**Background**

We are a toy maker with our own moulding shop, assembly line and toolroom. Our range for children from three years up lacks a robot figure that can be posed and played with like a doll, but also speaks and lights up. The child walks it along the table by hand. It sells in the cheap segment, so cost per piece weighs more than refinement. We plan 100,000 a year, spread over three colour versions.

**Goals**

- A helmeted humanoid robot with a cannon for its left hand and a claw for its right.
- Ten joints posed by hand: neck, helmet, shoulders, wrists, hips and knees.
- Shoulders and wrists turn all round, and the shoulders click audibly. From standing, the neck turns at least 50° each way, the hips 35° each way and the knees 40° back. The helmet comes down by at least 60°.
- Every joint keeps its pose while the figure stands or is held by its body. The claw can carry a 20 g toy on an outstretched arm.
- Three keys on the chest play songs, robot noises and weapon noises, and light the face.
- It stands unaided, also in a small stride.

**Constraints**

- It fits a window box of 210 x 170 x 80 mm inside (height, width, depth), and weighs at most 180 g with its cells.
- It runs at 4.5 V and 0.4 W at most, from replaceable cells sold everywhere. One set gives at least 2 hours of sound and light.
- It ships with cells fitted and must work after a year in the shop.
- ASTM F963 applies. Any part a child can grip withstands 67 N, pushed or pulled. Gaps at moving joints don't admit a 5 mm rod.
- The cells are reached only with a tool, and the cover's fastener stays with the cover.
- Used indoors, dry.

---

**What the joints must hold, and what a child does to them**

The box sets the scale: I draw the figure 185 mm high and 154 wide. The mass limit leaves about 20 g for an arm and 25 g for a leg.

The worst holding load is the claw arm stretched forward. A 20 g toy some 85 mm from the shoulder's axis gives 0.02 x 9.81 x 85 = 17 mN m, and the arm itself about 9, so 26 in all. A leg held out level needs about 0.025 x 9.81 x 60 = 15 mN m.

Abuse is far harsher. A sideways pull of 67 N on the sole, 88.5 mm below the hip, makes 5.9 N m. That load, not the weight of the figure, shapes the hips.

**Hollow halves, split where the joints lie**

Solid limbs lose at once: one foot of roughly 60 x 38 x 20 mm, less its rounding, would weigh nearly 40 g in plastic. I use ABS half shells with walls of 1.3 mm, and 1.5 at the face, with more where the joints bear. ABS is tough, cheap and easy to colour.

Torso, head, shoulders and arms split into front and back, and the legs into outer and inner halves. Torso and arms split through the axes of their joints, so closing a pair of shells traps the next link's flanged peg. The legs split across the knee's axis, and a post on the shin's inner half is the pivot. No joint needs a separate axle. Screws enter from behind or from the inside of the leg, which keeps the visible faces clean.

Snap hooks would save screws, but their undercuts need slides or windows in many shells. I accept 33 tapping screws of 2 x 6 and the assembly time they cost.

**Small cells instead of long ones**

Three AAA cells would run much longer, but they weigh about 34 g against 6 g for three LR44. My estimate of the whole figure is near 160 g, so the extra 28 g would break the 180 g limit. Three LR44 lie across the upper back in a bay 21.8 mm long, between two folded spring contacts.

At a mean of 30 mA, 0.12 Ah gives 4 hours on paper. Button cells yield less at that current, so this needs a test. Peaks of 80 mA are 0.36 W at 4.5 V. A PET tab between cell and contact keeps the set fresh in the shop.

**Friction that survives moulding tolerances**

A plain plastic press fit goes from loose to seized within a tenth of a millimetre. Instead, neck, wrists, hips and knees each turn in a 1.5 mm O-ring squeezed by about 0.3 mm, so the same error changes the squeeze by only a third. I estimate 170 mN m at a dry hip and 70 at a dry knee. Greased, the neck holds about 25 and a wrist 10. Where the seam splits a gland, it flares by 0.5 mm so that closing the shells doesn't nip the ring.

The shoulders must click, so each peg carries a twelve-toothed wheel: 30° per click. One acetal leaf, 6 x 1.6 mm, serves both. Each end is 16 mm long and bends 1.25 mm when a tooth passes. Stiffness is 3 x 2700 x 2.05 / 16³ = 4 N/mm, so the nose presses with 5 N. On 45° flanks at 9.5 mm radius that gives 48 mN m before friction, against the 26 needed. Two dowels square the leaf, because its preload is only 0.6 mm.

The helmet is an arch sprung over the ears with 0.2 mm of preload on each side. A rib under it runs in a closed track, 4.0 to 4.3 mm wide in the back of the head, and ends its 70° of travel at both ends.

**A hip that a small peg alone can't carry**

The hip peg is 11 mm thick with a 4 mm bore. Bent alone by 5.9 N m it would see 5930 / 128 = 46 MPa, and ABS yields near 45. So the thigh lies flat beside the pelvis and a full 15.6 mm flange holds the peg from inside. The load becomes a couple of about 470 N over 12.6 mm, and the peg sees 470 / 82 + 470 x 6.3 / 128 = 29 MPa.

A lug on the flange meets a rib in each pelvis half at the ends of travel. There, 67 N forward or back on the sole twists the peg, and this sets its thickness: at 10 mm it would see 5930 / 191 = 31 MPa in shear, and ABS yields near 26; at 11 mm it sees 5930 / 257 = 23. The lug is 5 mm deep, and the ribs follow the flange's cone, so they meet on 16.2 mm², 9.1 mm from the axis: 5930 / 9.1 = 650 N, or 40 MPa where ABS yields near 45. A lug of 3.8 mm against straight ribs would bear on only some 10 mm², at 65 MPa. The ribs are 6 mm thick, which leaves 650 / (5 x 6) = 22 MPa in shear; whether they leave sink marks on the pelvis, the first mouldings have to show. A push at the tip of the toe brings the peg to 67 x 94 / 257 = 24.5 MPa and the lug to 43; that is close enough to yield to need a test, and a thicker peg and deeper lug if they give.

The loudspeaker sits 8.2 mm above the hips' axis to leave the ribs room. Lug and flange pass it and the pelvis wall with only some 0.2 mm to spare, against which the moulding tolerances are still to be added up.

The knee axis sits 2 mm behind the hip. Swinging the thigh 7.5° forward and bending the knee as much puts it 2 mm in front at the same height, so both soles stay flat. Ankles and elbows are fixed, which saves four joints but limits the flat-footed stride to this 4 mm step.

**Keys, sound and light**

One FR4 board, 41 x 19 x 1 mm with a tongue for a socket, stands behind the three buttons. Each button presses a silicone dome with a carbon pill. The contact closes after 0.6 mm, and legs stop the button on the board after 1 mm, so a hard thumb loads mainly the legs. Those of the two side buttons stand on the inner side only, so these caps tilt a little under a hard press.

A bought 21 mm, 32 ohm loudspeaker sits behind a grille in the back of the pelvis, where there is width for it. A small board for three LEDs sits behind a smoked polycarbonate visor, which hides it when dark.

Four leads go up the 7 mm neck bore, and the neck's stops at 60° keep them from winding up. Four more join cells and loudspeaker to the board. They end in two plugs of four and five ways, which can't be swapped. A fork and two fences guide the slack away from the screw posts. The limbs carry no wires.

**A door that keeps its screw**

A tab 13 mm wide holds one end of the battery door, and an M2 x 8 screw the other, in a heat-set insert 4 mm long. The screw has a 5 mm waist. After 3 mm it leaves the insert and spins free, and it would have to rise 3.7 mm to meet the thread in the door, so it stays captive.

**Tools for 100,000 a year**

At this volume every ABS piece is injection moulded. Most shells pull straight apart in two-plate moulds, which asks for draft along the pull and slightly coned shoulders on pegs that lie in the seam. Only the inner thighs, the cannon's peg and the helmet's ear rings need slides. Helmet, fin, cannon, claw and buttons are pieces of their own in the accent colour, so a new version needs only other resin.

Wheels and leaf are moulded acetal, which slides well and is springy. The domes are pressed silicone, the contacts stamped from stainless spring strip and nickel-plated, and the pull tab is die-cut. Screws, O-rings, cells, plugs, loudspeaker and carbon pills are bought.

**From sub-groups to a closed torso**

Head, arms and legs are closed first, each with its O-rings and screws. The back gets its loudspeaker, contacts, leads and detent leaf. The torso front lies face down in a nest and takes buttons, board, head, legs and arms. The back is held over it, plugged in, lowered and closed with five screws. Cells, door and tab come last. For service, the same screws open torso, head, arms and legs. Visor, fin and claw halves are cemented, and soft glue seals the loudspeaker's rim.

**Check against the brief**

- Ten joints, with shoulders and wrists turning all round: met.
- Travel: met. Neck 60° each way, hips 41° and 49° from standing, knees 45°, helmet 70°, against 50, 35, 40 and 60.
- The 20 g toy: met at the shoulder by calculation, 48 against 26 mN m. Should creep take half the leaf's preload, 0.95 x 4 x 9.5 = 36 remain. The sound of the clicks and creep of the leaf are to be tested.
- Poses held at the other joints: to be tested. The O-ring torques are estimates, and the helmet's hold, which rests on a preload that creeps, has yet to be calculated.
- Three keys and a lit face: not shown yet. Keys, boards and loudspeaker are drawn, but the sound chip with its songs and noises and the LEDs aren't in the model and must be chosen. The tilt of the side keys is to be tried, and the light weakens as the cells run down; whether green and blue still show at 3.2 V must be worked out.
- Standing, also in a stride: to be tested. Longer strides tip a sole off the table. Whether 4 mm is stride enough is a question for the toy maker, still unanswered; more needs knees set further back, or ankle joints.
- Box of 210 x 170 x 80 mm: met, at 185 x 154 mm and 72 mm deep in the stride (about 65 with feet together).
- Mass: met by estimate. I aim for 140 g; the pieces come nearer to 160.
- 4.5 V from cells sold everywhere: met, with three common LR44 of 1.5 V. 0.4 W: to be tested; the estimated peaks give 0.36 W.
- Two hours per set: to be tested. They take 60 of the 120 mAh; if the cells yield less than 60 at this load, the mean current must come down.
- A year in the shop: met, since the tab breaks the circuit and alkaline cells lose only a few per cent a year by themselves.
- 67 N: to be tested. By calculation the hip's peg reaches 29 sideways and the claw's 39 of 45 MPa. At the hip's stops a push at the toe brings the peg to 24.5 of 26 MPa in shear and the lug to 43 of 45 in pressure. I estimate the arm's shells at 0.6 of yield. Knees, neck, helmet and fin still lack a sum, which must come before release. The other tests of ASTM F963 are still to be run.
- 5 mm rod: the track in the back of the head is too narrow for it; all other gaps are to be probed.
- Tool and captive screw: met.
- Cost: not costed. The 33 screws are the first place to save.

design.py (build123d, millimetres) builds the pieces and their assembly, and ends with product, the parts list, where each made piece names the folder of its shop programs. Its other words: bodies: what moves as one, the first standing still; joins: how the copies of a body hold; joints: a tree, each at 0 in the pose drawn; loose: taken away before the rest moves; flexible: thin and springy; stops: copies that meet at the end of a range; followers: pushed along until they touch; cables: drawn only; order: each copy with the way it comes from, and how far; show: about six seconds of the product at work; bends: pressed aside as the other moves; limbs: a latch, tab or flap that bends as part of its piece; yearly: how many are made in a year; spec: the ratings, loads, sizes and flows of such a product; tools: tool points with their payload. Part 1 of 3:

FILE: design.py
"""Toy robot figure with light and sound: hollow ABS half shells, ten axes posed by hand."""
import math
from bisect import bisect
from functools import cache
from itertools import accumulate

from build123d import *


# Every shell is drawn with X across, Y up and Z as its height over the parting plane. Side 1 is the front or outer half, side -1 the back or inner one.
# A row of a sculpted body is (y, x0, x1, height of side 1, height of side -1, fullness[, shift of the crown]); fullness 2 is an ellipse, 3 is full.

# Mouldings
WALL = 1.5  # face, flanges, floors and bearing walls
SHELL = 1.3  # wall of the body and limb shells
RIB = 1.2
DRAFT = 1  # degrees on faces along the pull
CORE_DRAFT = 0.6  # degrees on bosses and ribs
SKIN_DRAFT = 1.5  # degrees at the rim of a sculpted shell
FACE_DRAFT = 2  # degrees of cone on the shoulders of pegs that lie in the parting
SKIRT = 0.5  # bodies run this far past the parting
TALL = 26  # higher than any shell
PLAY = 0.2  # running clearance

# Friction: neck, wrists, hips and knees each turn in an O-ring of 70 Shore, stretched on the peg and squeezed by a fifth in a gland beside the bearing.
# Dry, a hip holds about 170 mN m and a knee 70; the neck's ring and the wrists' are greased, and hold 25 and 10.
CORD_D, GLAND_DEPTH, GLAND_W = 1.5, 1.15, 2
NECK_RING_D, HIP_RING_D, LIMB_RING_D = 9.5, 10.5, 6
SEAT_L = GLAND_W + SHELL  # gland and bearing together
PINCH_W, PINCH_ANGLE = 0.5, 30  # a ring stands 0.3 over its gland; a split gland flares this much at the seam, and leads the ring in without a nip

# Hips: a full flange holds each peg in the pelvis, and a lug on top of it meets a rib in each half.
# 67 N across the sole is a couple of 470 N between thigh and flange: 29 MPa in the peg and less in the flange, of 45.
# A stop bears 6.6 N m, or 74 N at the sole, before lug or peg yields.
HIP_PEG_D, HIP_BORE_D, HIP_SEAT_L = 11, 4, 4
HIP_FLANGE_D, HIP_FLANGE_T, HIP_FLANGE_RIM, HIP_LUG_R, HIP_STOP_T = 15.6, 5, 2.2, 10.8, 6

# Tapping screws 2 x 6 and their bosses
SCREW_D, SCREW_L, SCREW_HEAD_D, SCREW_HEAD_H = 2, 6, 3.8, 1.65
PILOT_D, CLEAR_D = 1.6, 2.2
BOSS_D, TUBE_D, WELL_D, SOCKET_DEPTH = 4.2, 6.4, 4.4, 0.8
PIN_D, PIN_L, PIN_POST_D = 1.8, 2.5, 2.6  # locating pins

# Skeleton
HIP_Y, HIP_Z, LEG_X = 4, 88.5, 28.3
KNEE_BACK, THIGH_L = 2, 30.7
KNEE_Z = HIP_Z - THIGH_L
LEAN = 4  # the torso leans forward on the hips
STRIDE = 2 * math.degrees(math.atan(KNEE_BACK / THIGH_L))  # the left thigh is forward and its knee bent, with both soles flat
SHOULDER_X, SHOULDER_Y, EAR_Y = 29.6, 53.3, 76.3  # over the hip axis
SWING = 3.5  # the ratchets rest with the left arm this far back and the right this far forward
FACE_TILT, ARM_TWIST, ARM_BEND = 31, 35.5, 35  # the ball's outer face; the arm turned on it; the forearm bent from it
BALL_SEAT = (17, -4.6)  # where the arm leaves the ball
ARM_ROOT = (-8.6, 35.6, 9.6)  # the same point on the arm
NECK_RANGE, HELMET_RANGE, HIP_RANGE, KNEE_RANGE = 60, 70, 45, 45


def dome(row, depth):
    """Rows that close a body over `depth` beyond `row`, in rising order."""
    y, x0, x1, front, back, *rest = row
    mid, half = (x0 + x1) / 2, (x1 - x0) / 2
    rows = [(y + depth * math.sqrt(1 - f * f), mid - half * f, mid + half * f, front * f, back * f, *rest) for f in (0.8, 0.6, 0.4, 0.2)]
    return rows if depth > 0 else rows[::-1]


def centred(*rows):
    """Rows (y, half width, ...) of a body that is the same left and right."""
    return tuple((y, -half, half, *rest) for y, half, *rest in rows)


def both_sides(*points):
    """A symmetric outline from its right half."""
    return (*points, *((-x, y) for x, y in points[::-1] if x))


# Torso, from the hip axis
DECK_Y = 62.3
CHEST = centred((10, 16.4, 15, 15.3, 2.6), (18, 16.6, 14.7, 15.3, 2.6), (22, 19.2, 15.2, 15.8, 2.5), (27, 22.7, 16.8, 16.8, 2.5), (32, 25.4, 18.7, 18, 2.5), (38, 27.4, 20.1, 19.2, (2.6, 2.5)),
                (45, 27.9, 20.3, 19.4, (2.7, 2.5)), (52, 26.6, 19, 18.8, (2.8, 2.5)), (57, 24, 16.8, 17.4, (2.7, 2.5)), (60.5, 21.2, 14, 15.8, 2.5), (DECK_Y, 18.8, 11, 14.5, 2.5))
CHEST_PLATE = both_sides((3.6, 19.4), (8, 23.4), (9.6, 26.4), (20, 32.2), (24.6, 41), (23.4, 51), (19.4, 59.4), (6.5, 49.5), (0, 45))
CHEST_PLATE_H, BUTTON_DISH_R, BUTTON_DISH_TAIL = 0.9, 8.3, both_sides((3.4, 29.3), (5.2, 37))
STUB = tuple((x, -r, r, r, r, 2) for x, r in ((15, 7.5), (18, 10.4), (21, 12.7), (25, 14.8), (SHOULDER_X - 0.3, 15.7)))
BELT = centred((14.2, 18.5, 16.8, 17.2, 2.7), (17.9, 18.4, 16.7, 17.1, 2.7))
BELT_ROOM = centred((11, 17.2, 15.5, 15.9, 2.7), (16.6, 17.1, 15.4, 15.8, 2.7))
PELVIS_ROWS = centred((-7.2, 15.4, 10, 11.3, 2.4), (-2.5, 18.8, 13.3, 16.3, 2.5), (3, 20, 15.7, 19.6, 2.7), (9, 20.3, 17.2, 20.3, 2.7), (14.9, 19, 17.1, 18.6, 2.7))
PELVIS = (*dome(PELVIS_ROWS[0], -3.7), *PELVIS_ROWS)
PELVIS_YOKE, PELVIS_YOKE_H = both_sides((4, -14), (8.8, -1), (10.6, 9.8), (24, 9.8), (24, 16)), 0.7
PELVIS_SHIELD, PELVIS_SHIELD_H = both_sides((0, -3.5), (5.5, 1.8), (9.4, 8.6), (9.4, 16)), 1.2
HIP_FACE_X, HIP_RECESS_Y, HIP_WALL = 16.3, 9, 2
BADGE, BADGE_Z = both_sides((0, 7.8), (4, 11.2), (5.2, 16.8), (0, 18.4)), 19.6
BADGE_BOSS, BADGE_BOSS_H = both_sides((0, 9.9), (2.4, 12.1), (3.1, 15.6), (0, 16.4)), 0.7
COLLAR_HALF_W, COLLAR_DEPTH, COLLAR_H, COLLAR_RAMP = 18.4, 14.2, 4.3, 5
TORSO_SCREWS = ((14, 56, 4), (-14, 56, 4), (11, 24, 6), (-11, 24, 6), (0, -6.8, -SOCKET_DEPTH))  # x, y, height of the boss's end
CAGE_X, CAGE_HALF_W = 20.9, 6
NECK_SEAT_HALF_W, NECK_STOP_X = 8.6, (7.9, 12)

# Buttons, key domes and sound board
ROUND_BUTTON_Y, ROUND_BUTTON_D, ROUND_BUTTON_EDGE, ROUND_BUTTON_TOP = 42.6, 11.5, 8.7, 11.2
SIDE_BUTTON_AT, SIDE_BUTTON_TOP, SIDE_BUTTON_SLOPE = (16, 47.6), 9.3, 19
SIDE_BUTTON = ((-3, -5.8), (4.3, -0.6), (2.7, 5.6), (-4, 0.8))
BUTTON_LEG_D, ROUND_BUTTON_LEGS, SIDE_BUTTON_LEGS = 1.8, ((5.6, 0), (-5.6, 0)), ((-3.1, -5.7), (-4.7, 0.8))  # stop on the board
BUTTON_Z, BUTTON_FLANGE, BUTTON_WALL, BUTTON_STEM_D, BUTTON_TRAVEL = 12, 1, 1.2, 2.4, 1
DOME_H, DOME_W, DOME_BASE_H, DOME_KEY_D, DOME_VENT = 4.5, 7, 0.8, 3.2, (1, 0.3)
DOME_PEG_AT, DOME_PEG_D, DOME_HOLE_D, DOME_BARB_D, DOME_BARB_L, DOME_TAIL_D, DOME_TAIL_L = 2.7, 1.2, 1.3, 1.7, 0.9, 0.9, 2.8
PILL_D, PILL_T = 2.5, 0.5
PILL_GAP = 0.6  # a key closes here, and squeezes on until its button stops
KEYS = ((0, ROUND_BUTTON_Y), SIDE_BUTTON_AT, (-SIDE_BUTTON_AT[0], SIDE_BUTTON_AT[1]))
BOARD_W, BOARD_H, BOARD_T, BOARD_Y, BOARD_TONGUE = 41, 19, 1, 43.5, (15, 5)
BOARD = both_sides((BOARD_TONGUE[0] / 2, -BOARD_H / 2 - BOARD_TONGUE[1]), (BOARD_TONGUE[0] / 2, -BOARD_H / 2), (BOARD_W / 2, -BOARD_H / 2), (BOARD_W / 2, BOARD_H / 2))
BOARD_Z = BUTTON_Z - DOME_H - BOARD_T
BOARD_SCREWS, BOARD_POST, BOARD_POST_D = ((10.5, 38), (-10.5, 38)), (0, 46), 3
LEAD_HOLE_D, WIRE_D = 0.9, 0.8  # 30 AWG

# Two keyed plugs of Molex PicoBlade sizes, on the back of the sound board; their ways differ, so that they can't be swapped
PLUG_PITCH, PLUG_H, PLUG_PIN_D, PLUG_PIN_Z, PLUG_HOLE_D = 1.25, 4, 0.4, (-2.3, 3.7), 0.5
HEADER_END, HEADER_Y, HEADER_H, HEADER_FLOOR, HEADER_WALL = 1.5, (-1.15, 2.05), 4.2, 1.7, 0.5  # the socket's body, from its row of pins
PLUG_GRIP = 0.02  # a plug's friction lock, on each side
PLUG_WAYS = {"Light": ("red", "green", "blue", "common"), "Back": ("plus", "speaker a", None, "speaker b", "minus")}
PLUG_Y = {"Light": 49.8, "Back": 31.2}
PLUG_PINS = {plug: [(k - (len(ways) - 1) / 2) * PLUG_PITCH for k in range(len(ways))] for plug, ways in PLUG_WAYS.items()}
FORK_Y, FORK_Z, FENCE_X, FENCE_Y, FENCE_Z = 27, 8, 5, (20, 28), 3  # guides of the leads in the belly

# Shoulder ratchet: a click takes about 75 mN m
PEG_D, PEG_FLANGE_D, PEG_SQUARE, PEG_TIP_D, PEG_BORE_D = 11, 16, 8, 5, 2.6  # the square across corners
PEG_WALL, PEG_PAD_HALF_W = 2.3, 8.5  # the walls of ball and torso are thicker round the peg
PEG_STEPS = (2.8, 4.8, 7.3, 8.8)  # ends of journal, flange, square and tip from the ball's face
WHEEL_R, WHEEL_W, WHEEL_TEETH, NOTCH_DEPTH = 9.5, 2.4, 12, 0.85
WHEEL_X = SHOULDER_X - PEG_STEPS[1] - WHEEL_W
DETENT_T, DETENT_W, DETENT_ROOT_X, DETENT_PLATE_T, DETENT_PRELOAD = 1.6, 6, 7.5, 1.6, 0.6
DETENT_TOP_Y, DETENT_SCREW_X, DETENT_SCREW_Y = SHOULDER_Y - WHEEL_R - 1, 4.6, 38
DETENT_SCREWS = ((DETENT_SCREW_X, DETENT_SCREW_Y), (-DETENT_SCREW_X, DETENT_SCREW_Y))
DETENT_PIN_X, DETENT_PIN_Y, DETENT_HOLE_D = 11, 36.8, 1.9  # two dowels keep each nose within 0.11 of its preload

# Battery bay, for three IEC LR44 cells of 5.0 to 5.4
CELL_D, CELL_H, CELL_CAP_D, CELL_Y, CELL_Z = 11.6, 5.4, 9, 41.5, 13.3
BAY_L, BAY_W, GROOVE_DEPTH, GROOVE_H = 21.8, 12.1, 1.4, 7
BAY_FLOOR = CELL_Z - CELL_D / 2
HUMP, HUMP_Z = both_sides((13.8, 24), (13.8, 51.6), (7.4, 57.6)), 20.8
HUMP_FOOT_Y, HUMP_FOOT_SLOPE = 31.6, 35
DOOR_HALF_W, DOOR_Y0, DOOR_SCREW_Y, DOOR_Z = 12, 34.2, 54.2, HUMP_Z - WALL
DOOR = both_sides((DOOR_HALF_W, DOOR_Y0), (DOOR_HALF_W, 53.2), HUMP[2])
DOOR_TAB_W, DOOR_TAB_L, DOOR_TAB_T, DOOR_TAB_LEAD, DOOR_TAB_LAP = 13, 1.8, 1.4, 0.3, (1.3, 3.3)  # 67 N on the door's edge gives 18 MPa in the tab; its lap runs out in a slope
DOOR_SLIDE = DOOR_TAB_L + PLAY
INSERT_D, INSERT_L = 3, 4  # knurled heat-set insert M2
# The captive screw leaves the insert after 3 mm and spins free in a pocket of the door's boss; it would have to rise 3.7 to meet the door's thread.
DOOR_SCREW_L, DOOR_SCREW_WAIST, DOOR_SEAT_Z, DOOR_FLOOR, DOOR_POCKET_D = 8, 5, 19, 1.3, 2.4
DOOR_BOSS_D, DOOR_BOSS_DRAFT, DOOR_BOSS_Z = 4.9, 8, DOOR_SEAT_Z - DOOR_SCREW_WAIST  # at its end, on the insert
TAIL_HOLE_Y, TAIL_HOLE_D = -2.4, 1.2
STRIP_T, CONTACT_W, CONTACT_H, TAIL_W, TAIL_L, SLOT_W = 0.2, 11.7, 11.2, 3, 3.6, 1
LEAF_W, LEAF_R, LEAF_ANGLE, LEAF_FREE = 5, 0.8, 174, 8  # unloaded, each leaf opens LEAF_FREE degrees, 1 mm at its tip
FOLD_Y = CONTACT_H - LEAF_R - STRIP_T
TAB_T, TAB_W, TAB_L, TAB_GRIP, TAB_Y = 0.2, 8, 14.5, (4.6, 13), 40.5
CELL_PLUS_X = (3 * CELL_H + TAB_T) / 2
TAB_X = CELL_PLUS_X - 3 * CELL_H  # the tab lies between the last cell and the leaf

# Loudspeaker, behind the grille in the back of the pelvis
SPEAKER_D, SPEAKER_H, SPEAKER_RIM, SPEAKER_RIM_H, SPEAKER_TRAY, SPEAKER_FLOOR, SPEAKER_CUP, SPEAKER_VENT = 21, 4, 1.6, 0.5, 2, 14.6, 10, 1.6
SPEAKER_TAG_X, SPEAKER_TAG_Y = 1, (SPEAKER_FLOOR + SPEAKER_CUP) / 4
SPEAKER_Y, SPEAKER_Z = 8.2, 12  # high enough for its rim to pass the hips' stops
GRILLE_PANEL, GRILLE_HOLE_D, GRILLE_PITCH, GRILLE_Y = both_sides((7, -0.6), (9, 13)), 2, 3.2, 6.8
CLAMP_SCREWS, CLAMP_Z = ((12, 13.2), (-12, 13.2)), SPEAKER_Z - SPEAKER_H

# Head, from the ear axis
CHIN_Y = -9.3
HEAD_ROWS = centred((CHIN_Y, 12.9, 16.7, 12.6, (2.2, 2.2)), (-4, 13.6, 16.2, 15.5, (2.4, 2.1)), (1, 14, 15, 16.2, (2.7, 2.1)), (6, 13.6, 13.2, 14.9, (2.8, 2.1)), (10.5, 11.6, 10.8, 11.9, (2.7, 2.1)))
HEAD = (*HEAD_ROWS, *dome((8.5, -12.8, 12.8, 11.9, 13.3, (2.5, 2.1)), 7.2))
CROWN_Y = 15  # a small flat under the helmet
VISOR, VISOR_SINK, VISOR_BACK, VISOR_Z = both_sides((0, -5.6), (3.5, -5.3), (9.4, -3.7), (10.7, -0.6), (11.2, 3.6), (11.2, 7.3), (8.3, 11.5), (0, 12.7)), 0.3, 2.7, 6
VISOR_FLANGE = both_sides((4.6, -6.2), (6.4, 4), (6.4, 9), (3.4, 11.6))
VISOR_CORE = both_sides((8.2, -9), (8.2, -2.6), (9.3, -0.4), (9.8, 6.6), (7.4, 10.4), (7.4, 15))
FACE_TAB_HALF_W, CHIN_TAB_Y, BROW_TAB_Y, FACE_TAB_H = 2.6, -2.4, 10.6, 0.6
CREST = ((17.2, 5), (15.5, 8.2), (BROW_TAB_Y, 11.3))  # y, z of the arc on which the brow tab runs up under the helmet
GUSSET_Y, GUSSET_Z, GUSSET_W, NIB_Y, NIB_Z = 9.2, 12.4, 3.4, 6.8, 15.6  # a rib in the helmet runs in a shallow, closed track, from a nib behind to the crest
TRACK_R, TRACK_W, TRACK_FRONT_Y = math.hypot(GUSSET_Y, GUSSET_Z) - 0.3, GUSSET_W + 0.6, 14.6  # too narrow for a 5 mm probe
NECK_RIB_W, NECK_RIB_H, NECK_RIB_ANGLE = 1.2, 0.4, 42
NECK_D, NECK_JOURNAL_D, NECK_FLANGE_D, NECK_FLANGE_T, NECK_BORE_D, NECK_LUG_R, NECK_LUG_W = 17, 10, 15, 2, 7, 9.6, 7.8
EAR_BASE_D, EAR_BASE_X, EAR_D, EAR_X = 12.4, 15.4, 7.6, 18.1
HEAD_SCREWS = ((9.5, -5.8, -SOCKET_DEPTH), (-9.5, -5.8, -SOCKET_DEPTH))
LIGHT_W, LIGHT_H, LIGHT_Y, LIGHT_Z, LIGHT_SCREW_X = 20, 9, 3.5, 3, 7.2
LIGHT_SCREWS = ((LIGHT_SCREW_X, LIGHT_Y, LIGHT_Z), (-LIGHT_SCREW_X, LIGHT_Y, LIGHT_Z))
LIGHT_LEADS = {"red": (-3.3, -2.6), "green": (-1.1, -2.6), "blue": (1.1, -2.6), "common": (3.3, -2.6)}
HELMET_BACK = 1.1  # its dome lies this far behind the ears
HELMET_OUT = ((0, 20.1), (5.6, 19.5), (10.4, 17.7), (10.9, 16.9), (11.4, 17.1), (15.4, 12.3), (17.2, 6), (17.2, 0))  # x, radius
HELMET_IN = ((0, 18.7), (5.3, 18.1), (10.2, 15.9), (14.2, 11.5), (15.9, 6), (16.4, 0))
HELMET_FRONT, HELMET_REAR, HELMET_NOTCH = 43, 62, ((6, 9.6), (10, 13))  # its edges in degrees from the crown; x, z of the notch over the brow
HELMET_LIP, HELMET_LIP_DROP = both_sides((5.6, 8.6), (9.5, 11.5), (11, 10.7), (13, 9.2), (15, 6.9), (16.2, 5), (16.2, 20)), 0.55  # x, z of the step behind the front edge
HELMET_LAND_Z = -18.2  # a small flat on the rear edge takes the gate
HELMET_PRELOAD = 0.2  # the arch presses each ring this far onto its ear
RING_D, RING_IN_X, RING_OUT_X = 13.2, EAR_BASE_X - HELMET_PRELOAD, 17.8
RING_NUB_D, RING_NUB_X = 1.8, 16.8


# Shoulder ball, from its inner face on the shoulder axis
def ball_face(y):
    """X of the ball's slanted outer face."""
    return BALL_SEAT[0] + (y - BALL_SEAT[1]) * math.tan(math.radians(FACE_TILT))


BALL_ROWS = ((-18, 1.1, 8.9, 9.7, 9.7, 2.4), (-14, 0, ball_face(-14), 14.7, 14.7, 2.8), (-8, 0, ball_face(-8), 18.6, 18.6, 3.1), (0, 0, ball_face(0), 20.2, 20.2, 3.2),
             (5, 0, ball_face(5), 19.6, 19.6, 3.1), (9.5, 0, 23.9, 18, 18, 2.9), (14.5, 0.1, 22, 14.6, 14.6, 2.7), (18.4, 1.8, 19.4, 9.8, 9.8, 2.4), (20.3, 5.6, 16.4, 5.4, 5.4, 2.2), (21, 9.4, 13.4, 1.8, 1.8, 2))
BALL = (*dome(BALL_ROWS[0], -2.4), *BALL_ROWS)
PAD, PAD_H = ((5.9, 25), (5.7, 11.6), (8.3, 6.8), (14.6, 6.8), (19.6, 13.4), (20.2, 25)), 1.2
BALL_SCREWS = ((12.5, 12.5, 6), (5.6, -12, 6))  # the lower one
ROOT_D, ROOT_WALL, ROOT_KEY_R, ROOT_FLANGE_D, ROOT_BORE_D = 21.6, 2.3, (7, 5.5), 17, 7  # key and flange

# Arm, from the middle of the forearm's side bosses
FOREARM = centred((-17.2, 14.2, 14.4, 14.4, 2.1), (-14.5, 15.4, 15.7, 15.7, 2.15), (-8, 16.5, 16.9, 16.9, 2.2), (0, 16.8, 17.2, 17.2, 2.2), (8, 16.2, 16.5, 16.5, 2.2), (14, 15, 15.2, 15.2, 2.15), (18, 13.5, 13.6, 13.6, 2.1))
ELBOW_RINGS = (centred((16, 13.2, 13.2, 13.2, 2), (19, 12.6, 12.6, 12.6, 2), (21.2, 11, 11, 11, 2)), centred((19, 11, 11, 11, 2), (22, 10, 10, 10, 2), (23.8, 8.4, 8.4, 8.4, 2)))
ELBOW_ROOM = centred((14, 12.2, 12.2, 12.2, 2), (18.5, 11.3, 11.3, 11.3, 2), (22.2, 8.2, 8.2, 8.2, 2))
ELBOW_KEY_W, ELBOW_KEY = 3, ((16.5, 0), (16.5, 13.5), (19.6, 13), (22.8, 10.2), (23.4, 0))  # y, radius
UPPER_ARM = ((-8, 21, 7, 21, 0, 7.4), (-8.2, 25, 6.7, 26.3, 0.5, 7.5), (-9.4, 27.2, 4.6, 32, 2.8, 8.2), (-11.8, 27.5, 1, 38.3, 6.6, 9.5))  # inner rim x, y; outer rim x, y; parting; height
UPPER_ARM_ROOM = ((-6.2, 14, 5.2, 14, 0, 5.7), (-6.3, 25.2, 4.9, 26.1, 0.5, 5.5), (-7.4, 27.8, 3, 31.4, 2.8, 5.8), (-9.2, 29.2, -0.5, 37, 6.6, 6.8), (-10.7, 29.7, -2.7, 41.2, 9.6, 7.6))
CLAW_CUFF = centred((-24, 15.4, 15.4, 15.4, 2.1), (-22.8, 16.4, 16.4, 16.4, 2.1), (-20.4, 16.7, 16.7, 16.7, 2.1), (-18, 16.3, 16.3, 16.3, 2.1), (-16.8, 15.4, 15.4, 15.4, 2.1))
CANNON_CUFF = centred((-25.3, 13.5, 13.5, 13.5, 2), (-24.5, 13.9, 13.9, 13.9, 2), (-16, 13.9, 13.9, 13.9, 2))
SIDE_BOSS_D, SIDE_BOSS_X = 11.4, 19.2
FOREARM_LINE, FOREARM_LINE_W, FOREARM_LINE_DEPTH = ((-6, 17), (-6, 3), (5, -1.5), (5, -15.5)), 0.7, 0.3
FOREARM_SLOT_X, FOREARM_SLOT_Y, FOREARM_SLOT = 6.4, -8.5, (1.4, 11)
ARM_SCREWS = ((0, -11.5, 6), (0, 12.5, 5.5))  # the upper one
WRIST_D, WRIST_WALL, WRIST_HEAD_D, WRIST_BORE_D, WRIST_GAP = 6.4, 1.7, 9.2, 3.2, 0.1
FIN, FIN_Z = both_sides((2, -23), (3.9, -16), (4.3, -6), (5.5, -2), (5.2, 7.5), (3.9, 8), (3.6, 14)), 13.6
FIN_RIDGE = ((-23, 2.2), (-19.5, 4.6), (-13, 8.6), (-6.5, 10.8), (-4.5, 10.4), (1, 7.6), (7.2, 6.2), (8, 4.8), (14, 3.2))  # y, height
FIN_KNOB, FIN_KNOB_D, FIN_PEGS = (7, 0.5, 3.4), 4.4, (4, -4.5)
FIN_BAND, FIN_BAND_H = (-7.1, -6.1), 0.35
DRUM_D, DRUM_L, BARREL_D, BARREL_L, BARREL_PITCH_R, BARRELS = 19.6, 8.7, 3.2, 4.2, 5.6, 5
DRUM_DISH_D, DRUM_DISH_DEPTH = 16.4, 0.7

# Claw, from the cuff's end
PALM, PALM_H = ((-5.3, 0), (-5.3, -4), (0.4, -9.4), (3, -14.6), (12.2, -12.8), (11.8, -5), (10, 0)), 9.2
PALM_BACK, PALM_BACK_H = ((0.2, 0), (3.6, -6.8), (3.8, -12), (12.2, -12.8), (11.8, -5), (10, 0)), 9.8
FINGERS, FINGERS_H = ((4, -12), (2.4, -17), (0.2, -19.3), (-4.4, -21.9), (-8.4, -22.2), (-8.2, -25.4), (-4.6, -26), (-0.6, -25.6), (3.4, -23.8), (7.6, -20.4), (10.6, -14.6), (10.4, -12)), 9.4
FINGER_LINES, FINGER_STEP = ((9.6, -17.2), (5.8, -22.2), (1.4, -24.9), (-2.8, -25.9)), 0.35  # joints; step from the inner fingers to the outer
HAND_PLATE, HAND_PLATE_H = ((8, -1.6), (8, -11.6), (12.8, -11.6), (12.5, -5), (11.3, -1.6)), 5
THUMB, THUMB_H = ((-4, -2.4), (-8.8, -2.6), (-12.2, -10), (-7.4, -11.6), (-3.6, -5.6)), 5.4
THUMB_TIP, THUMB_TIP_H = ((-13.7, -12.3), (-10.5, -18.2), (-7.6, -18.2), (-5.6, -16), (-7.6, -11), (-10.6, -9.6)), 6
CLAW_PIVOTS = ((6.4, -10, 3.1, 10.5), (4.8, -17.6, 2.1, 10), (-7, -2.6, 2.1, 6.2))  # x, y, radius, height
CLAW_ROOMS = ((((-3.6, -1.5), (-3.6, -3.3), (1.8, -8.4), (4, -12.6), (5.4, -13.4), (3.8, -17.8), (1.2, -20.6), (-2.4, -22.8), (-1.6, -24), (2.6, -22.4), (6.2, -19.2), (8.6, -14.2), (8.8, -11.8), (10.5, -11.4), (10.2, -5.3), (8.8, -1.5)), 7.8),
              (((-6.2, -4.4), (-7.8, -4.4), (-10.6, -10.6), (-12, -12.4), (-9.6, -16.7), (-8.2, -16.7), (-7.3, -15.7), (-8.8, -10.8), (-5.6, -5.8)), 4),
              (((3, -2), (5.2, -6.8), (5.4, -11), (10, -11), (9.8, -5.4), (8.5, -2)), 8.4))
CLAW_PINS = ((6.4, -5.4, PIN_POST_D), (5.5, -18, BOSS_D))  # x, y, post

# Thigh, from the hip axis; X runs backward
THIGH_ROWS = ((-THIGH_L, -15.8, 6, 8.6, 16.7, 2.9), (-28.6, -16.7, 7.8, 9.3, 17.6, 2.9), (-22, -15.8, 10, 9, 17.6, 2.9), (-14, -14.3, 10.9, 8.2, 17.5, 2.8), (-6, -12.3, 10.8, 7, 17, 2.7),
              (0, -10.4, 9.9, 5.9, 16.2, 2.7), (4, -8, 7.7, 4.7, 14.8, 2.6), (6.4, -5.2, 5, 3.2, 12, 2.5), (7.5, -2.8, 2.6, 1.9, 8.5, 2.3), (7.9, -1.1, 0.9, 1, 3, 2))
THIGH_FLAT, THIGH_FLAT_L = LEG_X - HIP_FACE_X - PLAY, 13.5
THIGH_PAD_X, THIGH_PAD_Y, THIGH_PAD_L, THIGH_PAD_W, THIGH_PAD_Z, THIGH_PAD_SLOPE = -2.2, -8.8, 25, 12.4, 9, 9.5
HIP_FLANGE_Z = THIGH_FLAT + HIP_SEAT_L + 2 * PLAY
THIGH_SCREW = (-1, -10.5, -2)
THIGH_PIN, THIGH_RIB_Y, THIGH_RIB_Z = (-9, -22), -3.8, 4
KNUCKLE_R, TONGUE_R, TONGUE_SECTOR_R, TONGUE_H = 7, 6.4, 14, {1: 4.3, -1: 7}
SPUR_R, SPUR_TOP = 12, (1.2, 2)  # the tongue's spur behind the knee; its top over the axis, at the eye and at the tip

# Lower leg, from the sole under the knee axis
SHIN = ((6, -13, 19, 14, 14, 2.2, 1), (18, -13, 22.2, 15.8, 16.2, 2.3, 2), (26.5, -13.1, 23.1, 16.5, 16.9, 2.3, 2.5), (35, -13.7, 21.4, 14.4, 17, 2.3, 2), (43.5, -15.5, 16.2, 10.7, 16.7, 2.4, 1),
        (50, -18, 10, 9.5, 16.3, 2.6, 0), (53.2, -19.2, 6.6, 9.6, 16.2, 2.7, 0), (KNEE_Z, -17.6, 4, 8.6, 15.3, 2.7, 0))
FOOT_ROWS = ((0, -33.6, 26.2, 18.4, 18.2, 2.7, -2), (2.5, -35.5, 26.6, 19.6, 19.4, 2.7, -2), (7, -37, 26.3, 19.8, 19.6, 2.7, -2), (11, -36.9, 25.7, 18.9, 18.7, 2.7, -3), (15, -35.6, 24.6, 16.8, 16.7, 2.6, -4),
             (18, -33.8, 21, 14.6, 14.5, 2.5, -4), (21, -31, 12, 11.6, 11.6, 2.3, -3))
FOOT = (*FOOT_ROWS, *dome((20, -32.4, 10, 13, 13, 2.2, 0), 5.3))
BAND, BAND_H = ((-45, -2), (32, -2), (32, 17.4), (22, 17.4), (18, 12.4), (13, 10.4), (-10, 10.8), (-14.4, 17), (-19.6, 20), (-19.8, 30), (-45, 30)), 0.7
TOE_CAP, TOE_CAP_H = ((-44, -1), (31, -1), (31, 10), (25.6, 9.6), (23.6, 6), (17, 5), (13, 3), (-15.4, 3.2), (-18, 8.4), (-25.8, 11), (-28.4, 17), (-29.2, 29), (-44, 29)), 1.3
TOE_CAP_ROOMS = (((-44, 0.8), (-14.4, 0.8), *TOE_CAP[8:]), ((31, 0.8), *TOE_CAP[2:6], (15, 0.8)))  # toe and heel
TOE_SLOTS, TOE_SLOT_W, TOE_SLOT_H, TOE_SLOT_DEPTH = ((3.6, 14), (10.6, 12.2)), 3, 8, 0.18  # (height from the seam, y); shallow enough to leave the mould
INSTEP, INSTEP_H = ((-19.2, 21), (-18.6, 26), (-15.8, 29.4), (-8, 30.7), (-8, 21)), 6
ANKLE, ANKLE_R, ANKLE_FACE = (3.3, 18.2), 10.8, {1: 20.4, -1: 19.3}
ANKLE_ROOM = ((-3.5, 18.6), (-1.4, 15.2), (-1.4, 13.6), (-2.2, 12.6), (-2.2, 7), (-1.5, 2))  # depth, diameter behind the disc's face
KNUCKLE_FACE, DISC_GROOVE_ANGLE = {1: 11.1, -1: 18.2}, -25
CALF_DIMPLES = ((15.3, 29, 2), (11.4, 33.6, 1.2), (8.6, 36.4, 1))
SHIN_SCREWS = ((-28.5, 6, 6), (-12.3, 23.4, -SOCKET_DEPTH), (16.2, 29.6, 3), (0, KNEE_Z, 2.5))


def slope(degrees):
    return math.tan(math.radians(degrees))


def section(ax, ay, bx, by, base, high, n, shift, lean, shear, skirt):
    """A superelliptic arch from rim point a to rim point b, which runs on under the parting. shear drafts an end face."""
    a, b = Vector(ax, ay, base), Vector(bx, by, base)
    half, across = (b - a).length / 2, (b - a).normalized()
    up = Vector(-across.Y * shear, across.X * shear, 1)
    lean = min(lean, 0.5 * half / high)
    fine = [(half + lean * skirt, -skirt)]
    for k in range(201):
        c, s = math.cos(k * math.pi / 200), math.sin(k * math.pi / 200)
        c, z = math.copysign(abs(c) ** (2 / n), c), high * abs(s) ** (2 / n)
        fine.append(((half - lean * z) * c + shift * (1 - c * c), z))
    fine.append((-half - lean * skirt, -skirt))
    run = [0, *accumulate(math.dist(p, q) for p, q in zip(fine, fine[1:]))]
    points = []
    for k in range(17):
        i = min(bisect(run, run[-1] * k / 16), len(run) - 1)
        t = (run[-1] * k / 16 - run[i - 1]) / (run[i] - run[i - 1])
        u, z = (p + (q - p) * t for p, q in zip(fine[i - 1], fine[i]))
        points.append((a + b) / 2 + across * u + up * z)
    ways = [(up * way - across * lean).normalized() * (run[-1] / 16) for way in (1, -1)]
    return Wire([Edge.make_spline(points, ways, parameters=list(range(17)), scale=False), Edge.make_line(points[-1], points[0])])


def even(rows, step):
    """Rows at even steps, on curves through the given ones that never overshoot them."""
    steps = [math.hypot(b[0] - a[0], max(abs(v - u) for u, v in zip(a[1:4], b[1:4]))) for a, b in zip(rows, rows[1:])]
    rates = [[(v - u) / h for u, v in zip(a, b)] for a, b, h in zip(rows, rows[1:], steps)]
    slopes = [rates[0], *([2 * p * q / (p + q) if p * q > 0 else 0 for p, q in zip(a, b)] for a, b in zip(rates, rates[1:])), rates[-1]]
    out, count = [], max(round(sum(steps) / step), 8)
    for i in range(count + 1):
        s, k = i * sum(steps) / count, 0
        while k < len(steps) - 1 and s > steps[k]:
            s, k = s - steps[k], k + 1
        t, h = s / steps[k], steps[k]
        out.append(tuple((1 + 2 * t) * (1 - t) ** 2 * a + t * (1 - t) ** 2 * h * p + t * t * (3 - 2 * t) * b + t * t * (t - 1) * h * q for a, b, p, q in zip(rows[k], rows[k + 1], slopes[k], slopes[k + 1])))
    return out


def inset(rows, wall):
    """The rows of the surface that lies `wall` inside (outside, if negative): a ball rolled along both rims and the crown."""
    fine = even(rows, 0.3)
    ys, pick = [r[0] for r in fine], min if wall > 0 else max
    y0, y1 = (end[0] + way * wall * (1 if wall > 0 else 0.98 * (end[3] < 3.5)) for end, way in ((fine[0], 1), (fine[-1], -1)))

    def at(y):
        i = min(max(bisect(ys, y), 1), len(ys) - 1)
        t = min(max((y - ys[i - 1]) / (ys[i] - ys[i - 1]), 0), 1)
        return [p + (q - p) * t for p, q in zip(fine[i - 1], fine[i])]

    out = []
    for k in range(61):
        y = y0 + (y1 - y0) * (1 - math.cos(k * math.pi / 60)) / 2
        ball = [(y + wall * math.sin(math.radians(a)), wall * math.cos(math.radians(a))) for a in range(-90, 91, 3)]
        near = [(at(v), d) for v, d in ball if ys[0] - 1e-6 <= v <= ys[-1] + 1e-6]
        row = (y, -pick(-r[1] - d for r, d in near), pick(r[2] - d for r, d in near), pick(r[3] - d for r, d in near), *at(y)[4:])
        if row[2] - row[1] > 2 and row[3] > 1:
            out.append(row)
    return out


def lofted(arches, skirt):
    """A solid through arches (a, b, parting, height, fullness, shift), with draft on its rim and on both ends."""
    wires = []
    for k, arch in enumerate(arches):
        p, q = arches[max(k - 1, 0)], arches[min(k + 1, len(arches) - 1)]
        ahead = math.dist(((p[0] + p[2]) / 2, (p[1] + p[3]) / 2), ((q[0] + q[2]) / 2, (q[1] + q[3]) / 2))
        steep = min(max(math.dist(p[:2], q[:2]), math.dist(p[2:4], q[2:4]), ahead) / ahead, 4)
        wires.append(section(*arch, slope(SKIN_DRAFT) * steep, slope(DRAFT) * (1 - 2 * k / (len(arches) - 1)), skirt))
    return Solid.make_loft(wires)


@cache
def body(rows, side, wall=0):
    """One half of a sculpted body; with `wall`, the room inside it, or the face of a relief on it."""
    rows = [(y, x0, x1, front if side > 0 else back, n[side < 0] if isinstance(n, tuple) else n, sum(shift)) for y, x0, x1, front, back, n, *shift in rows]
    rows = even(inset(rows, wall) if wall else rows, 2.2)
    whole = lofted([(x0, y, x1, y, 0, high, n, shift) for y, x0, x1, high, n, shift in rows], 2 * SKIRT)
    return whole.split(Plane.XY.offset(-SKIRT), Keep.TOP)


def grown(points, by):
    """A polygon with every side moved outward."""
    way = math.copysign(1, sum(p[0] * q[1] - q[0] * p[1] for p, q in zip(points, (*points[1:], points[0]))))
    out = []
    for before, p, after in zip((points[-1], *points), points, (*points[1:], points[0])):
        u, v = (Vector(p) - Vector(before)).normalized(), (Vector(after) - Vector(p)).normalized()
        corner = Vector(p) + Vector(u.Y + v.Y, -u.X - v.X) * (way * by / (1 + u.dot(v)))
        out.append((corner.X, corner.Y))
    return tuple(out)


def box(x0, x1, y0, y1):
    return ((x0, y0), (x1, y0), (x1, y1), (x0, y1))


def outline(points, radius=0, z=0):
    """A polygon at height z, its corners rounded as far as its sides allow."""
    edges, ends = [], []
    for before, p, after in zip((points[-1], *points), points, (*points[1:], points[0])):
        p = Vector(*p, z)
        u, v = Vector(*before, z) - p, Vector(*after, z) - p
        half = math.radians(u.get_angle(v)) / 2
        leg = min(radius / math.tan(half), 0.45 * u.length, 0.45 * v.length)
        u, v = u.normalized(), v.normalized()
        ends.append((p + u * leg, p + (u + v).normalized() * (leg / math.cos(half) - leg * math.tan(half)), p + v * leg))
    for (start, mid, end), after in zip(ends, ends[1:] + ends[:1]):
        if radius:
            edges.append(Edge.make_three_point_arc(start, mid, end))
        edges.append(Edge.make_line(end, after[0]))
    return Wire(edges)


def prism(points, z0, z1, draft=DRAFT, radius=0):
    """A polygon drawn from z0 to z1 that narrows by `draft` on the way (widens, if negative)."""
    if not draft:
        return Solid.extrude(Face(outline(points, radius, z0)), (0, 0, z1 - z0))
    return Solid.make_loft([outline(points, radius, z0), outline(grown(points, -abs(z1 - z0) * slope(draft)), radius, z1)], ruled=True)


def cone(x, y, d, z0, z1, draft=0):
    """A round post of diameter d at z0 that narrows by `draft` toward z1 (widens, if negative)."""
    plane = Plane((x, y, z0), z_dir=(0, 0, z1 - z0))
    if not draft:
        return Solid.make_cylinder(d / 2, abs(z1 - z0), plane)
    return Solid.make_cone(d / 2, d / 2 - abs(z1 - z0) * slope(draft), abs(z1 - z0), plane)


def turned(axis, *profile):
    """A body of revolution about an axis from (place along it, diameter) corners. If it lies in the parting, its shoulders are coned for draft."""
    lying = abs(axis.direction.Z) < 0.5
    corners = [list(corner) for corner in ((profile[0][0], 0), *profile, (profile[-1][0], 0))]
    for a, b in zip(corners, corners[1:]):
        if lying and a[0] == b[0] and min(a[1], b[1]):
            max(a, b, key=lambda corner: corner[1])[0] += math.copysign(1, profile[-1][0] - profile[0][0]) * (b[1] - a[1]) / 2 * slope(FACE_DRAFT)
        elif lying and a[0] == b[0]:
            min(a, b, key=lambda corner: corner[1])[0] -= math.copysign(1, profile[-1][0] - profile[0][0]) * (b[1] - a[1]) / 2 * slope(FACE_DRAFT)
    out = Vector(0, 0, -1) if lying else Vector(1, 0, 0)
    return Solid.revolve(Face(Wire.make_polygon([axis.position + axis.direction * s + out * (d / 2) for s, d in corners])), 360, axis)


def along_x(y):
    return Axis((0, y, 0), (1, 0, 0))


def pair(shape):
    """A feature and its twin on the other side."""
    return [shape, shape.mirror(Plane.YZ)]


def relief(rows, side, high, points, radius=1.2):
    """A raised panel of even height on a sculpted body."""
    return body(rows, side, -high) & prism(points, -SKIRT, TALL, CORE_DRAFT, radius)


def behind(rows, side, high, points, radius=1.2):
    """The room behind a raised panel, which keeps the wall even."""
    return body(rows, side, round(SHELL - high, 2)) & prism(grown(points, -SHELL), -SKIRT, TALL, DRAFT, radius)


def parting(z=0):
    """All that lies on the other half's side of the parting plane."""
    return prism(box(-70, 70, -70, 100), z - 30, z, 0)


def stock(x0, x1, y0, y1):
    """The stock under the parting from which pins, bosses and tubes reach into the other half."""
    return prism(box(x0, x1, y0, y1), -12, -SKIRT / 2, 0)


def boss(x, y, end, hole_d):
    """A boss whose hole has a lead-in and is cored down to the wall."""
    deep = TALL - end + 1
    return cone(x, y, BOSS_D, end, TALL, -CORE_DRAFT) - turned(Axis((x, y, end), (0, 0, 1)), (-0.2, hole_d + 0.9), (0.3, hole_d), (deep, hole_d - 2 * deep * slope(CORE_DRAFT)))


def bosses(screws):
    return [boss(x, y, end, PILOT_D) for x, y, end in screws]


def tubes(screws):
    """The posts that meet the other half's bosses."""
    return [cone(x, y, TUBE_D, -end - SOCKET_DEPTH, TALL, -CORE_DRAFT) for x, y, end in screws]


def sockets(screws):
    """Each tube takes its boss in a socket with a lead-in, which locates the halves."""
    return [turned(Axis((x, y, -end), (0, 0, -1)), (0, BOSS_D + PLAY), (SOCKET_DEPTH - 0.3, BOSS_D + PLAY), (SOCKET_DEPTH + 0.1, BOSS_D + PLAY + 0.4)) for x, y, end in screws]


def wells(screws):
    """Counterbores down the tubes, for the screws' heads."""
    return [turned(Axis((x, y, -end), (0, 0, 1)), (-0.1, CLEAR_D), (WALL, CLEAR_D), (WALL, WELL_D), (TALL + 10, WELL_D + 2 * (TALL + 10 - WALL) * slope(CORE_DRAFT))) for x, y, end in screws]


def friction_seat(axis, journal, length=SEAT_L):
    """The bore of a split bearing, along its axis: the O-ring's gland, flared at the seam, then the bearing itself."""
    r = journal / 2 + GLAND_DEPTH
    flare = both_sides(*((r + PINCH_W - z * slope(PINCH_ANGLE), z) for z in (-1, r / 2)))
    plane = Plane(axis.position, x_dir=Vector(0, 0, 1).cross(axis.direction), z_dir=axis.direction)
    return turned(axis, (-1, 2 * r), (GLAND_W, 2 * r), (GLAND_W, journal + PLAY), (length + 1, journal + PLAY)) + prism(flare, -0.9, GLAND_W - 0.1, 0).moved(plane.location)


def pin(x, y, post=PIN_POST_D):
    """A locating pin on the end of a post."""
    return turned(Axis((x, y, 0), (0, 0, 1)), (-PIN_L, PIN_D - 0.6), (0.3 - PIN_L, PIN_D), (0, PIN_D), (0, post), (TALL, post + 2 * TALL * slope(CORE_DRAFT)))


def pin_boss(x, y):
    return boss(x, y, 0, PIN_D + PLAY + 0.05)


def shell(skin, room, *mirrors):
    """A half shell: its skin less its room, mirrored to its side and hand."""
    with BuildPart() as half:
        add(skin)
        add(room, mode=Mode.SUBTRACT)
        for plane in mirrors:
            mirror(about=plane, mode=Mode.REPLACE)
    return half.part


# ---------------------------------------------------------------- torso

def stubs(side, wall=0):
    """The domes on which the shoulder balls turn."""
    return pair(body(STUB, side, wall).moved(Location((0, SHOULDER_Y, 0), (0, 0, -90))))


def hip_recesses(wall=0, roof=0):
    return pair(prism(box(HIP_FACE_X - wall, 30, -20, HIP_RECESS_Y + roof), -1, TALL, -CORE_DRAFT, 1))


def side_button_outline(by=0):
    return grown(tuple((x + SIDE_BUTTON_AT[0], y + SIDE_BUTTON_AT[1]) for x, y in SIDE_BUTTON), by)

def half_oval(half_w, depth, y0, y1):
    """An upright post of oval plan behind the neck."""
    with BuildPart() as post:
        with BuildSketch(Plane((0, y0, -1), x_dir=(1, 0, 0), z_dir=(0, 1, 0))):
            Ellipse(half_w, depth + 1)
        extrude(amount=y1 - y0)
        split(bisect_by=Plane.XY.offset(-SKIRT))
    return post.part


def across(points, half_w):
    """A profile of (y, z) corners drawn from side to side."""
    return Solid.extrude(Face(Wire.make_polygon([(-half_w, y, z) for y, z in points])), (2 * half_w, 0, 0))


def grille():
    """Sound holes on a hexagonal grid."""
    spots = [(GRILLE_PITCH * (i + j / 2), GRILLE_PITCH * j * math.sqrt(0.75)) for i in range(-2, 3) for j in range(-2, 3) if abs(i + j) <= 2]
    return [cone(x, GRILLE_Y + y, GRILLE_HOLE_D, SPEAKER_Z, TALL, -CORE_DRAFT) for x, y in spots]


def hump_foot(by=0):
    """The slope under the battery bay's hump."""
    return Plane((0, HUMP_FOOT_Y, HUMP_Z), z_dir=(0, -1, slope(HUMP_FOOT_SLOPE))).offset(by)


def neck_stops():
    """Two ribs under the neck's seat, whose slanted ends the flanks of the lug meet."""
    angle, top = math.radians(NECK_RANGE), DECK_Y - SEAT_L
    ends = [(x, NECK_LUG_W / 2 / math.sin(angle) - x / math.tan(angle)) for x in NECK_STOP_X]
    nose = prism(box(NECK_STOP_X[0] + 0.1, NECK_STOP_X[1] - 0.1, top - 2, top - 0.3), -3, 0.5, -CORE_DRAFT)
    nose = nose.split(Plane((ends[0][0], 0, ends[0][1]), z_dir=(ends[0][1] - ends[1][1], 0, ends[1][0] - ends[0][0])), Keep.TOP)
    return pair(nose + prism(box(*NECK_STOP_X, top - 2.2, top + 0.4), 0, TALL, -CORE_DRAFT))


def hip_seats():
    """The thick walls round the hip pegs, each with the rib on which the flange's lug stops."""
    x, r = HIP_FACE_X - HIP_SEAT_L, HIP_FLANGE_D / 2
    wall = prism(((x, -12), (HIP_FACE_X - 1, -12), (HIP_FACE_X - 1, HIP_RECESS_Y + 1.4), (x, r)), -1, TALL, -CORE_DRAFT)
    end, tip_d, rim_d = x - PLAY - HIP_FLANGE_T, HIP_PEG_D + 1 + 2 * PLAY, HIP_FLANGE_D + 2 * PLAY
    flange = turned(along_x(0), (end - 1, tip_d), (end, tip_d), (x - PLAY - HIP_FLANGE_RIM, rim_d), (x + 2, rim_d))
    stop = prism(box(end, x + 1, -HIP_STOP_T, -0.05), HIP_PEG_D / 2, TALL, -CORE_DRAFT) - flange  # follows the flange's cone, for more area under the lug
    return pair(wall + stop)


def speaker_seat():
    """A ring for the loudspeaker's gasket, with four ribs that centre it."""
    r = SPEAKER_D / 2
    ribs = [prism(box(-RIB / 2, RIB / 2, r - 1, r + PLAY + RIB), SPEAKER_Z - 1, TALL, -CORE_DRAFT).rotate(Axis.Z, turn).moved(Pos(0, SPEAKER_Y)) for turn in (-155, -25, 25, 155)]
    return cone(0, SPEAKER_Y, SPEAKER_D + RIB, SPEAKER_Z, TALL, -CORE_DRAFT) + ribs - cone(0, SPEAKER_Y, SPEAKER_D - 2 * SPEAKER_RIM, SPEAKER_Z - 2, TALL + 1, CORE_DRAFT)


def door_socket(wall=0):
    """The slot in which the door's boss slides onto the insert."""
    r = DOOR_BOSS_D / 2 + PLAY + wall
    return prism(box(-r, r, DOOR_SCREW_Y - r - 1.5 * wall, DOOR_SCREW_Y + r + DOOR_SLIDE), DOOR_BOSS_Z - wall, TALL, -DRAFT if wall else -DOOR_BOSS_DRAFT, 2.2)


def lead_fork():
    """Two prongs that grip the cells' leads on the centre line, away from the screw posts."""
    return pair(prism(box(WIRE_D, WIRE_D + WALL, FORK_Y - RIB / 2, FORK_Y + RIB / 2), FORK_Z, TALL, -CORE_DRAFT))


def lead_fences():
    """Two ribs that keep the leads' slack off the bosses as the torso closes."""
    return pair(prism(box(FENCE_X, FENCE_X + 1, *FENCE_Y), FENCE_Z, TALL, -CORE_DRAFT))


def bay():
    """The room for the cells."""
    x, y = BAY_L / 2 - SLOT_W, BAY_W / 2 - GROOVE_DEPTH
    ribs = [rib for y0 in (y, -y - 3) for rib in pair(prism(box(x - RIB, x, CELL_Y + y0, CELL_Y + y0 + 3), BAY_FLOOR - 1, BAY_FLOOR + GROOVE_H, CORE_DRAFT))]
    return prism(box(-BAY_L / 2, BAY_L / 2, CELL_Y - BAY_W / 2, CELL_Y + BAY_W / 2), BAY_FLOOR, TALL, -CORE_DRAFT) - ribs


@cache
def torso_skin(side):
    with BuildPart() as skin:
        add(body(PELVIS, side))
        add(relief(PELVIS, side, PELVIS_YOKE_H, PELVIS_YOKE))
        add(relief(PELVIS, side, PELVIS_SHIELD_H, PELVIS_SHIELD if side > 0 else GRILLE_PANEL))
        add(hip_recesses(), mode=Mode.SUBTRACT)
        add(body(BELT, side))
        add(body(CHEST, side))
        if side > 0:
            dish = [cone(0, ROUND_BUTTON_Y, 2 * BUTTON_DISH_R - 0.9, TALL - 8, TALL, -20), prism(BUTTON_DISH_TAIL, TALL - 12, TALL, -DRAFT, 0.6)]
            add(relief(CHEST, side, CHEST_PLATE_H, CHEST_PLATE, 2).cut(*dish))
        add(stubs(side))
        if side > 0:
            add(prism(BADGE, 15, BADGE_Z, DRAFT, 3))
            add(prism(BADGE_BOSS, BADGE_Z, BADGE_Z + BADGE_BOSS_H, 20, 1.8))
            add(cone(0, ROUND_BUTTON_Y, ROUND_BUTTON_D + 2 * PLAY, BUTTON_Z, TALL, -CORE_DRAFT), mode=Mode.SUBTRACT)
            add(pair(prism(side_button_outline(PLAY), BUTTON_Z, TALL, -CORE_DRAFT, 1)), mode=Mode.SUBTRACT)
            add(stock(-4, 4, -10, -3))
        else:
            add(half_oval(COLLAR_HALF_W, COLLAR_DEPTH, DECK_Y - 1, DECK_Y + COLLAR_H + 1))
            add(prism(grown(HUMP, 1), HUMP_Z - 7, HUMP_Z, 8, 2).split(hump_foot(), Keep.BOTTOM))
            # seat of the door, open at the top; bay; room for the door's boss and tab
            add(prism(box(-DOOR_HALF_W - PLAY, DOOR_HALF_W + PLAY, DOOR_Y0 - PLAY, DECK_Y), DOOR_Z, TALL, -DRAFT, 1), mode=Mode.SUBTRACT)
            add(bay(), mode=Mode.SUBTRACT)
            add(door_socket(), mode=Mode.SUBTRACT)
            add(prism(box(-DOOR_TAB_W / 2 - PLAY, DOOR_TAB_W / 2 + PLAY, DOOR_Y0 - 0.4, CELL_Y), DOOR_Z - DOOR_TAB_T - PLAY, TALL, 0), mode=Mode.SUBTRACT)
            add(cone(0, DOOR_SCREW_Y, INSERT_D, DOOR_BOSS_Z - INSERT_L - 1, TALL), mode=Mode.SUBTRACT)
            add(pair(prism(box(BAY_L / 2 - SLOT_W, BAY_L / 2, CELL_Y - TAIL_W / 2 - PLAY, CELL_Y + TAIL_W / 2 + PLAY), BAY_FLOOR - 2, BAY_FLOOR, 0)), mode=Mode.SUBTRACT)
            add(grille(), mode=Mode.SUBTRACT)
            add(stock(-19, 19, 19, 61))
            add(wells(TORSO_SCREWS), mode=Mode.SUBTRACT)
    return skin.part


@cache
def torso_room(side):
    """The inside of a torso half."""
    with BuildPart() as room:
        add(body(PELVIS, side, SHELL))
        add(behind(PELVIS, side, PELVIS_YOKE_H, [(x, min(max(y, -3), PELVIS[-1][0] - 0.3)) for x, y in PELVIS_YOKE], 0))
        add(behind(PELVIS, side, PELVIS_SHIELD_H, [(x, min(y, PELVIS[-1][0] - 0.6)) for x, y in (PELVIS_SHIELD if side > 0 else GRILLE_PANEL)], 0))
        add(hip_recesses(HIP_WALL, WALL), mode=Mode.SUBTRACT)
        add(body(BELT_ROOM, side))
        add(body(CHEST, side, SHELL))
        if side > 0:
            add(behind(CHEST, side, CHEST_PLATE_H, CHEST_PLATE, 1).cut(cone(0, ROUND_BUTTON_Y, 2 * (BUTTON_DISH_R + WALL), -1, TALL, -DRAFT), prism(grown(BUTTON_DISH_TAIL, SHELL), -1, TALL, -DRAFT)))
        add(stubs(side, SHELL))
        seat = BUTTON_Z + BUTTON_FLANGE
        if side > 0:
            add(pair(prism(side_button_outline(BUTTON_WALL + 2 * PLAY), 1, seat, CORE_DRAFT, 2)))
        # seats of the shoulder pegs and the cages of their wheels; seats of neck and hips
        add(pair(prism(box(STUB[-1][0] - PEG_WALL, SHOULDER_X, SHOULDER_Y - PEG_PAD_HALF_W, SHOULDER_Y + PEG_PAD_HALF_W), -1, TALL, -CORE_DRAFT)), mode=Mode.SUBTRACT)
        add(pair(prism(box(CAGE_X, CAGE_X + RIB, SHOULDER_Y - CAGE_HALF_W + 1.5, SHOULDER_Y + 2 * CAGE_HALF_W), -1, TALL, -CORE_DRAFT)), mode=Mode.SUBTRACT)
        add([prism(box(-NECK_SEAT_HALF_W, NECK_SEAT_HALF_W, DECK_Y - SEAT_L, DECK_Y), -1, TALL, -CORE_DRAFT), *hip_seats()], mode=Mode.SUBTRACT)
        add(parting())
        if side > 0:
            add(cone(0, ROUND_BUTTON_Y, ROUND_BUTTON_D + 2 * (PLAY + RIB), seat, TALL, -CORE_DRAFT), mode=Mode.SUBTRACT)
            add(pair(prism(side_button_outline(PLAY + RIB), seat, TALL, -CORE_DRAFT, 2)), mode=Mode.SUBTRACT)
            screws = (*TORSO_SCREWS, *((x, y, BOARD_Z + BOARD_T) for x, y in BOARD_SCREWS))
            add(prism(grown(BADGE, -WALL), 10, BADGE_Z - SHELL, DRAFT, 1))
            add(bosses(screws) + lead_fences(), mode=Mode.SUBTRACT)
        else:
            add(prism(grown(HUMP, -WALL), 8, HUMP_Z - 2 * WALL, DRAFT, 1).split(hump_foot(-WALL), Keep.BOTTOM))
            add(prism(box(-BAY_L / 2 - WALL, BAY_L / 2 + WALL, CELL_Y - BAY_W / 2 - SHELL, CELL_Y + BAY_W / 2 + SHELL), BAY_FLOOR - WALL, TALL, -CORE_DRAFT, 1), mode=Mode.SUBTRACT)
            add(prism(box(-DOOR_TAB_W / 2 - PLAY, DOOR_TAB_W / 2 + PLAY, DOOR_Y0 - DOOR_TAB_L - 0.5, DOOR_Y0), 5, DOOR_Z, CORE_DRAFT))
            # floor and boss for the door's insert; seat of the loudspeaker
            add(door_socket(WALL), mode=Mode.SUBTRACT)
            add(cone(0, DOOR_SCREW_Y, 2 * INSERT_D, DOOR_BOSS_Z - INSERT_L - 0.5, TALL, -DRAFT), mode=Mode.SUBTRACT)
            add(speaker_seat(), mode=Mode.SUBTRACT)
            add(cone(0, SPEAKER_Y, SPEAKER_D + 2 * PLAY, SPEAKER_Z - 2, SPEAKER_Z))
            # the collar's inside and its ramps
            add(half_oval(COLLAR_HALF_W - WALL, COLLAR_DEPTH - WALL, DECK_Y - 1, DECK_Y + COLLAR_H + 3) & across(((DECK_Y, -1), (DECK_Y + TALL * slope(DRAFT), TALL), (DECK_Y + 9, TALL), (DECK_Y + 9, -1)), 30))
            add(across(((DECK_Y + 0.5, -1), (DECK_Y + COLLAR_H - 0.3, COLLAR_RAMP), (DECK_Y + COLLAR_H, COLLAR_DEPTH + 2), (DECK_Y + 10, COLLAR_DEPTH + 1), (DECK_Y + 10, -1)), COLLAR_HALF_W + 1))
            screws = (*((x, y, CLAMP_Z) for x, y in CLAMP_SCREWS), *((x, y, DETENT_PLATE_T / 2) for x, y in DETENT_SCREWS))
            add(bosses(screws) + tubes(TORSO_SCREWS), mode=Mode.SUBTRACT)
            add(neck_stops() + lead_fork() + pair(pin(DETENT_PIN_X, DETENT_PIN_Y).moved(Pos(0, 0, DETENT_PLATE_T / 2))), mode=Mode.SUBTRACT)
            add(cone(*BOARD_POST, BOARD_POST_D, -BOARD_Z, BAY_FLOOR, -CORE_DRAFT), mode=Mode.SUBTRACT)
            add(sockets(TORSO_SCREWS))
        # half bearings of neck, shoulders and hips
        add(friction_seat(Axis((0, DECK_Y, 0), (0, -1, 0)), NECK_JOURNAL_D))
        add(pair(turned(along_x(SHOULDER_Y), (CAGE_X - 1, PEG_TIP_D + PLAY), (CAGE_X + 3, PEG_TIP_D + PLAY), (CAGE_X + 3, PEG_D + PLAY), (SHOULDER_X + 1, PEG_D + PLAY))))
        add(pair(friction_seat(Axis((HIP_FACE_X - HIP_SEAT_L, 0, 0), (1, 0, 0)), HIP_PEG_D, HIP_SEAT_L)))
    return room.part


def make_torso_front():
    return shell(torso_skin(1), torso_room(1))


def make_torso_back():
    return shell(torso_skin(-1), torso_room(-1), Plane.XY)


# ---------------------------------------------------------------- head

NECK_SHOULDER = DECK_Y - EAR_Y + 0.25
NECK_FLANGE_Y = DECK_Y - EAR_Y - SEAT_L - 0.3


def face_opening(by, z0, draft):
    """The visor's outline, notched for the chin and brow tabs."""
    tabs = (prism(box(-FACE_TAB_HALF_W + by, FACE_TAB_HALF_W - by, y0 + by, y1 - by), z0 - 1, TALL + 1, -draft) for y0, y1 in ((CHIN_Y, CHIN_TAB_Y), (BROW_TAB_Y, TALL)))
    return prism(grown(VISOR, by), z0, TALL, draft, 1).cut(*tabs)


def upright(points, y0=0, y1=TALL):
    """A plan of (x, z) corners drawn upward."""
    return Solid.extrude(Face(Wire.make_polygon([(x, y0, z) for x, z in points])), (0, y1 - y0, 0))
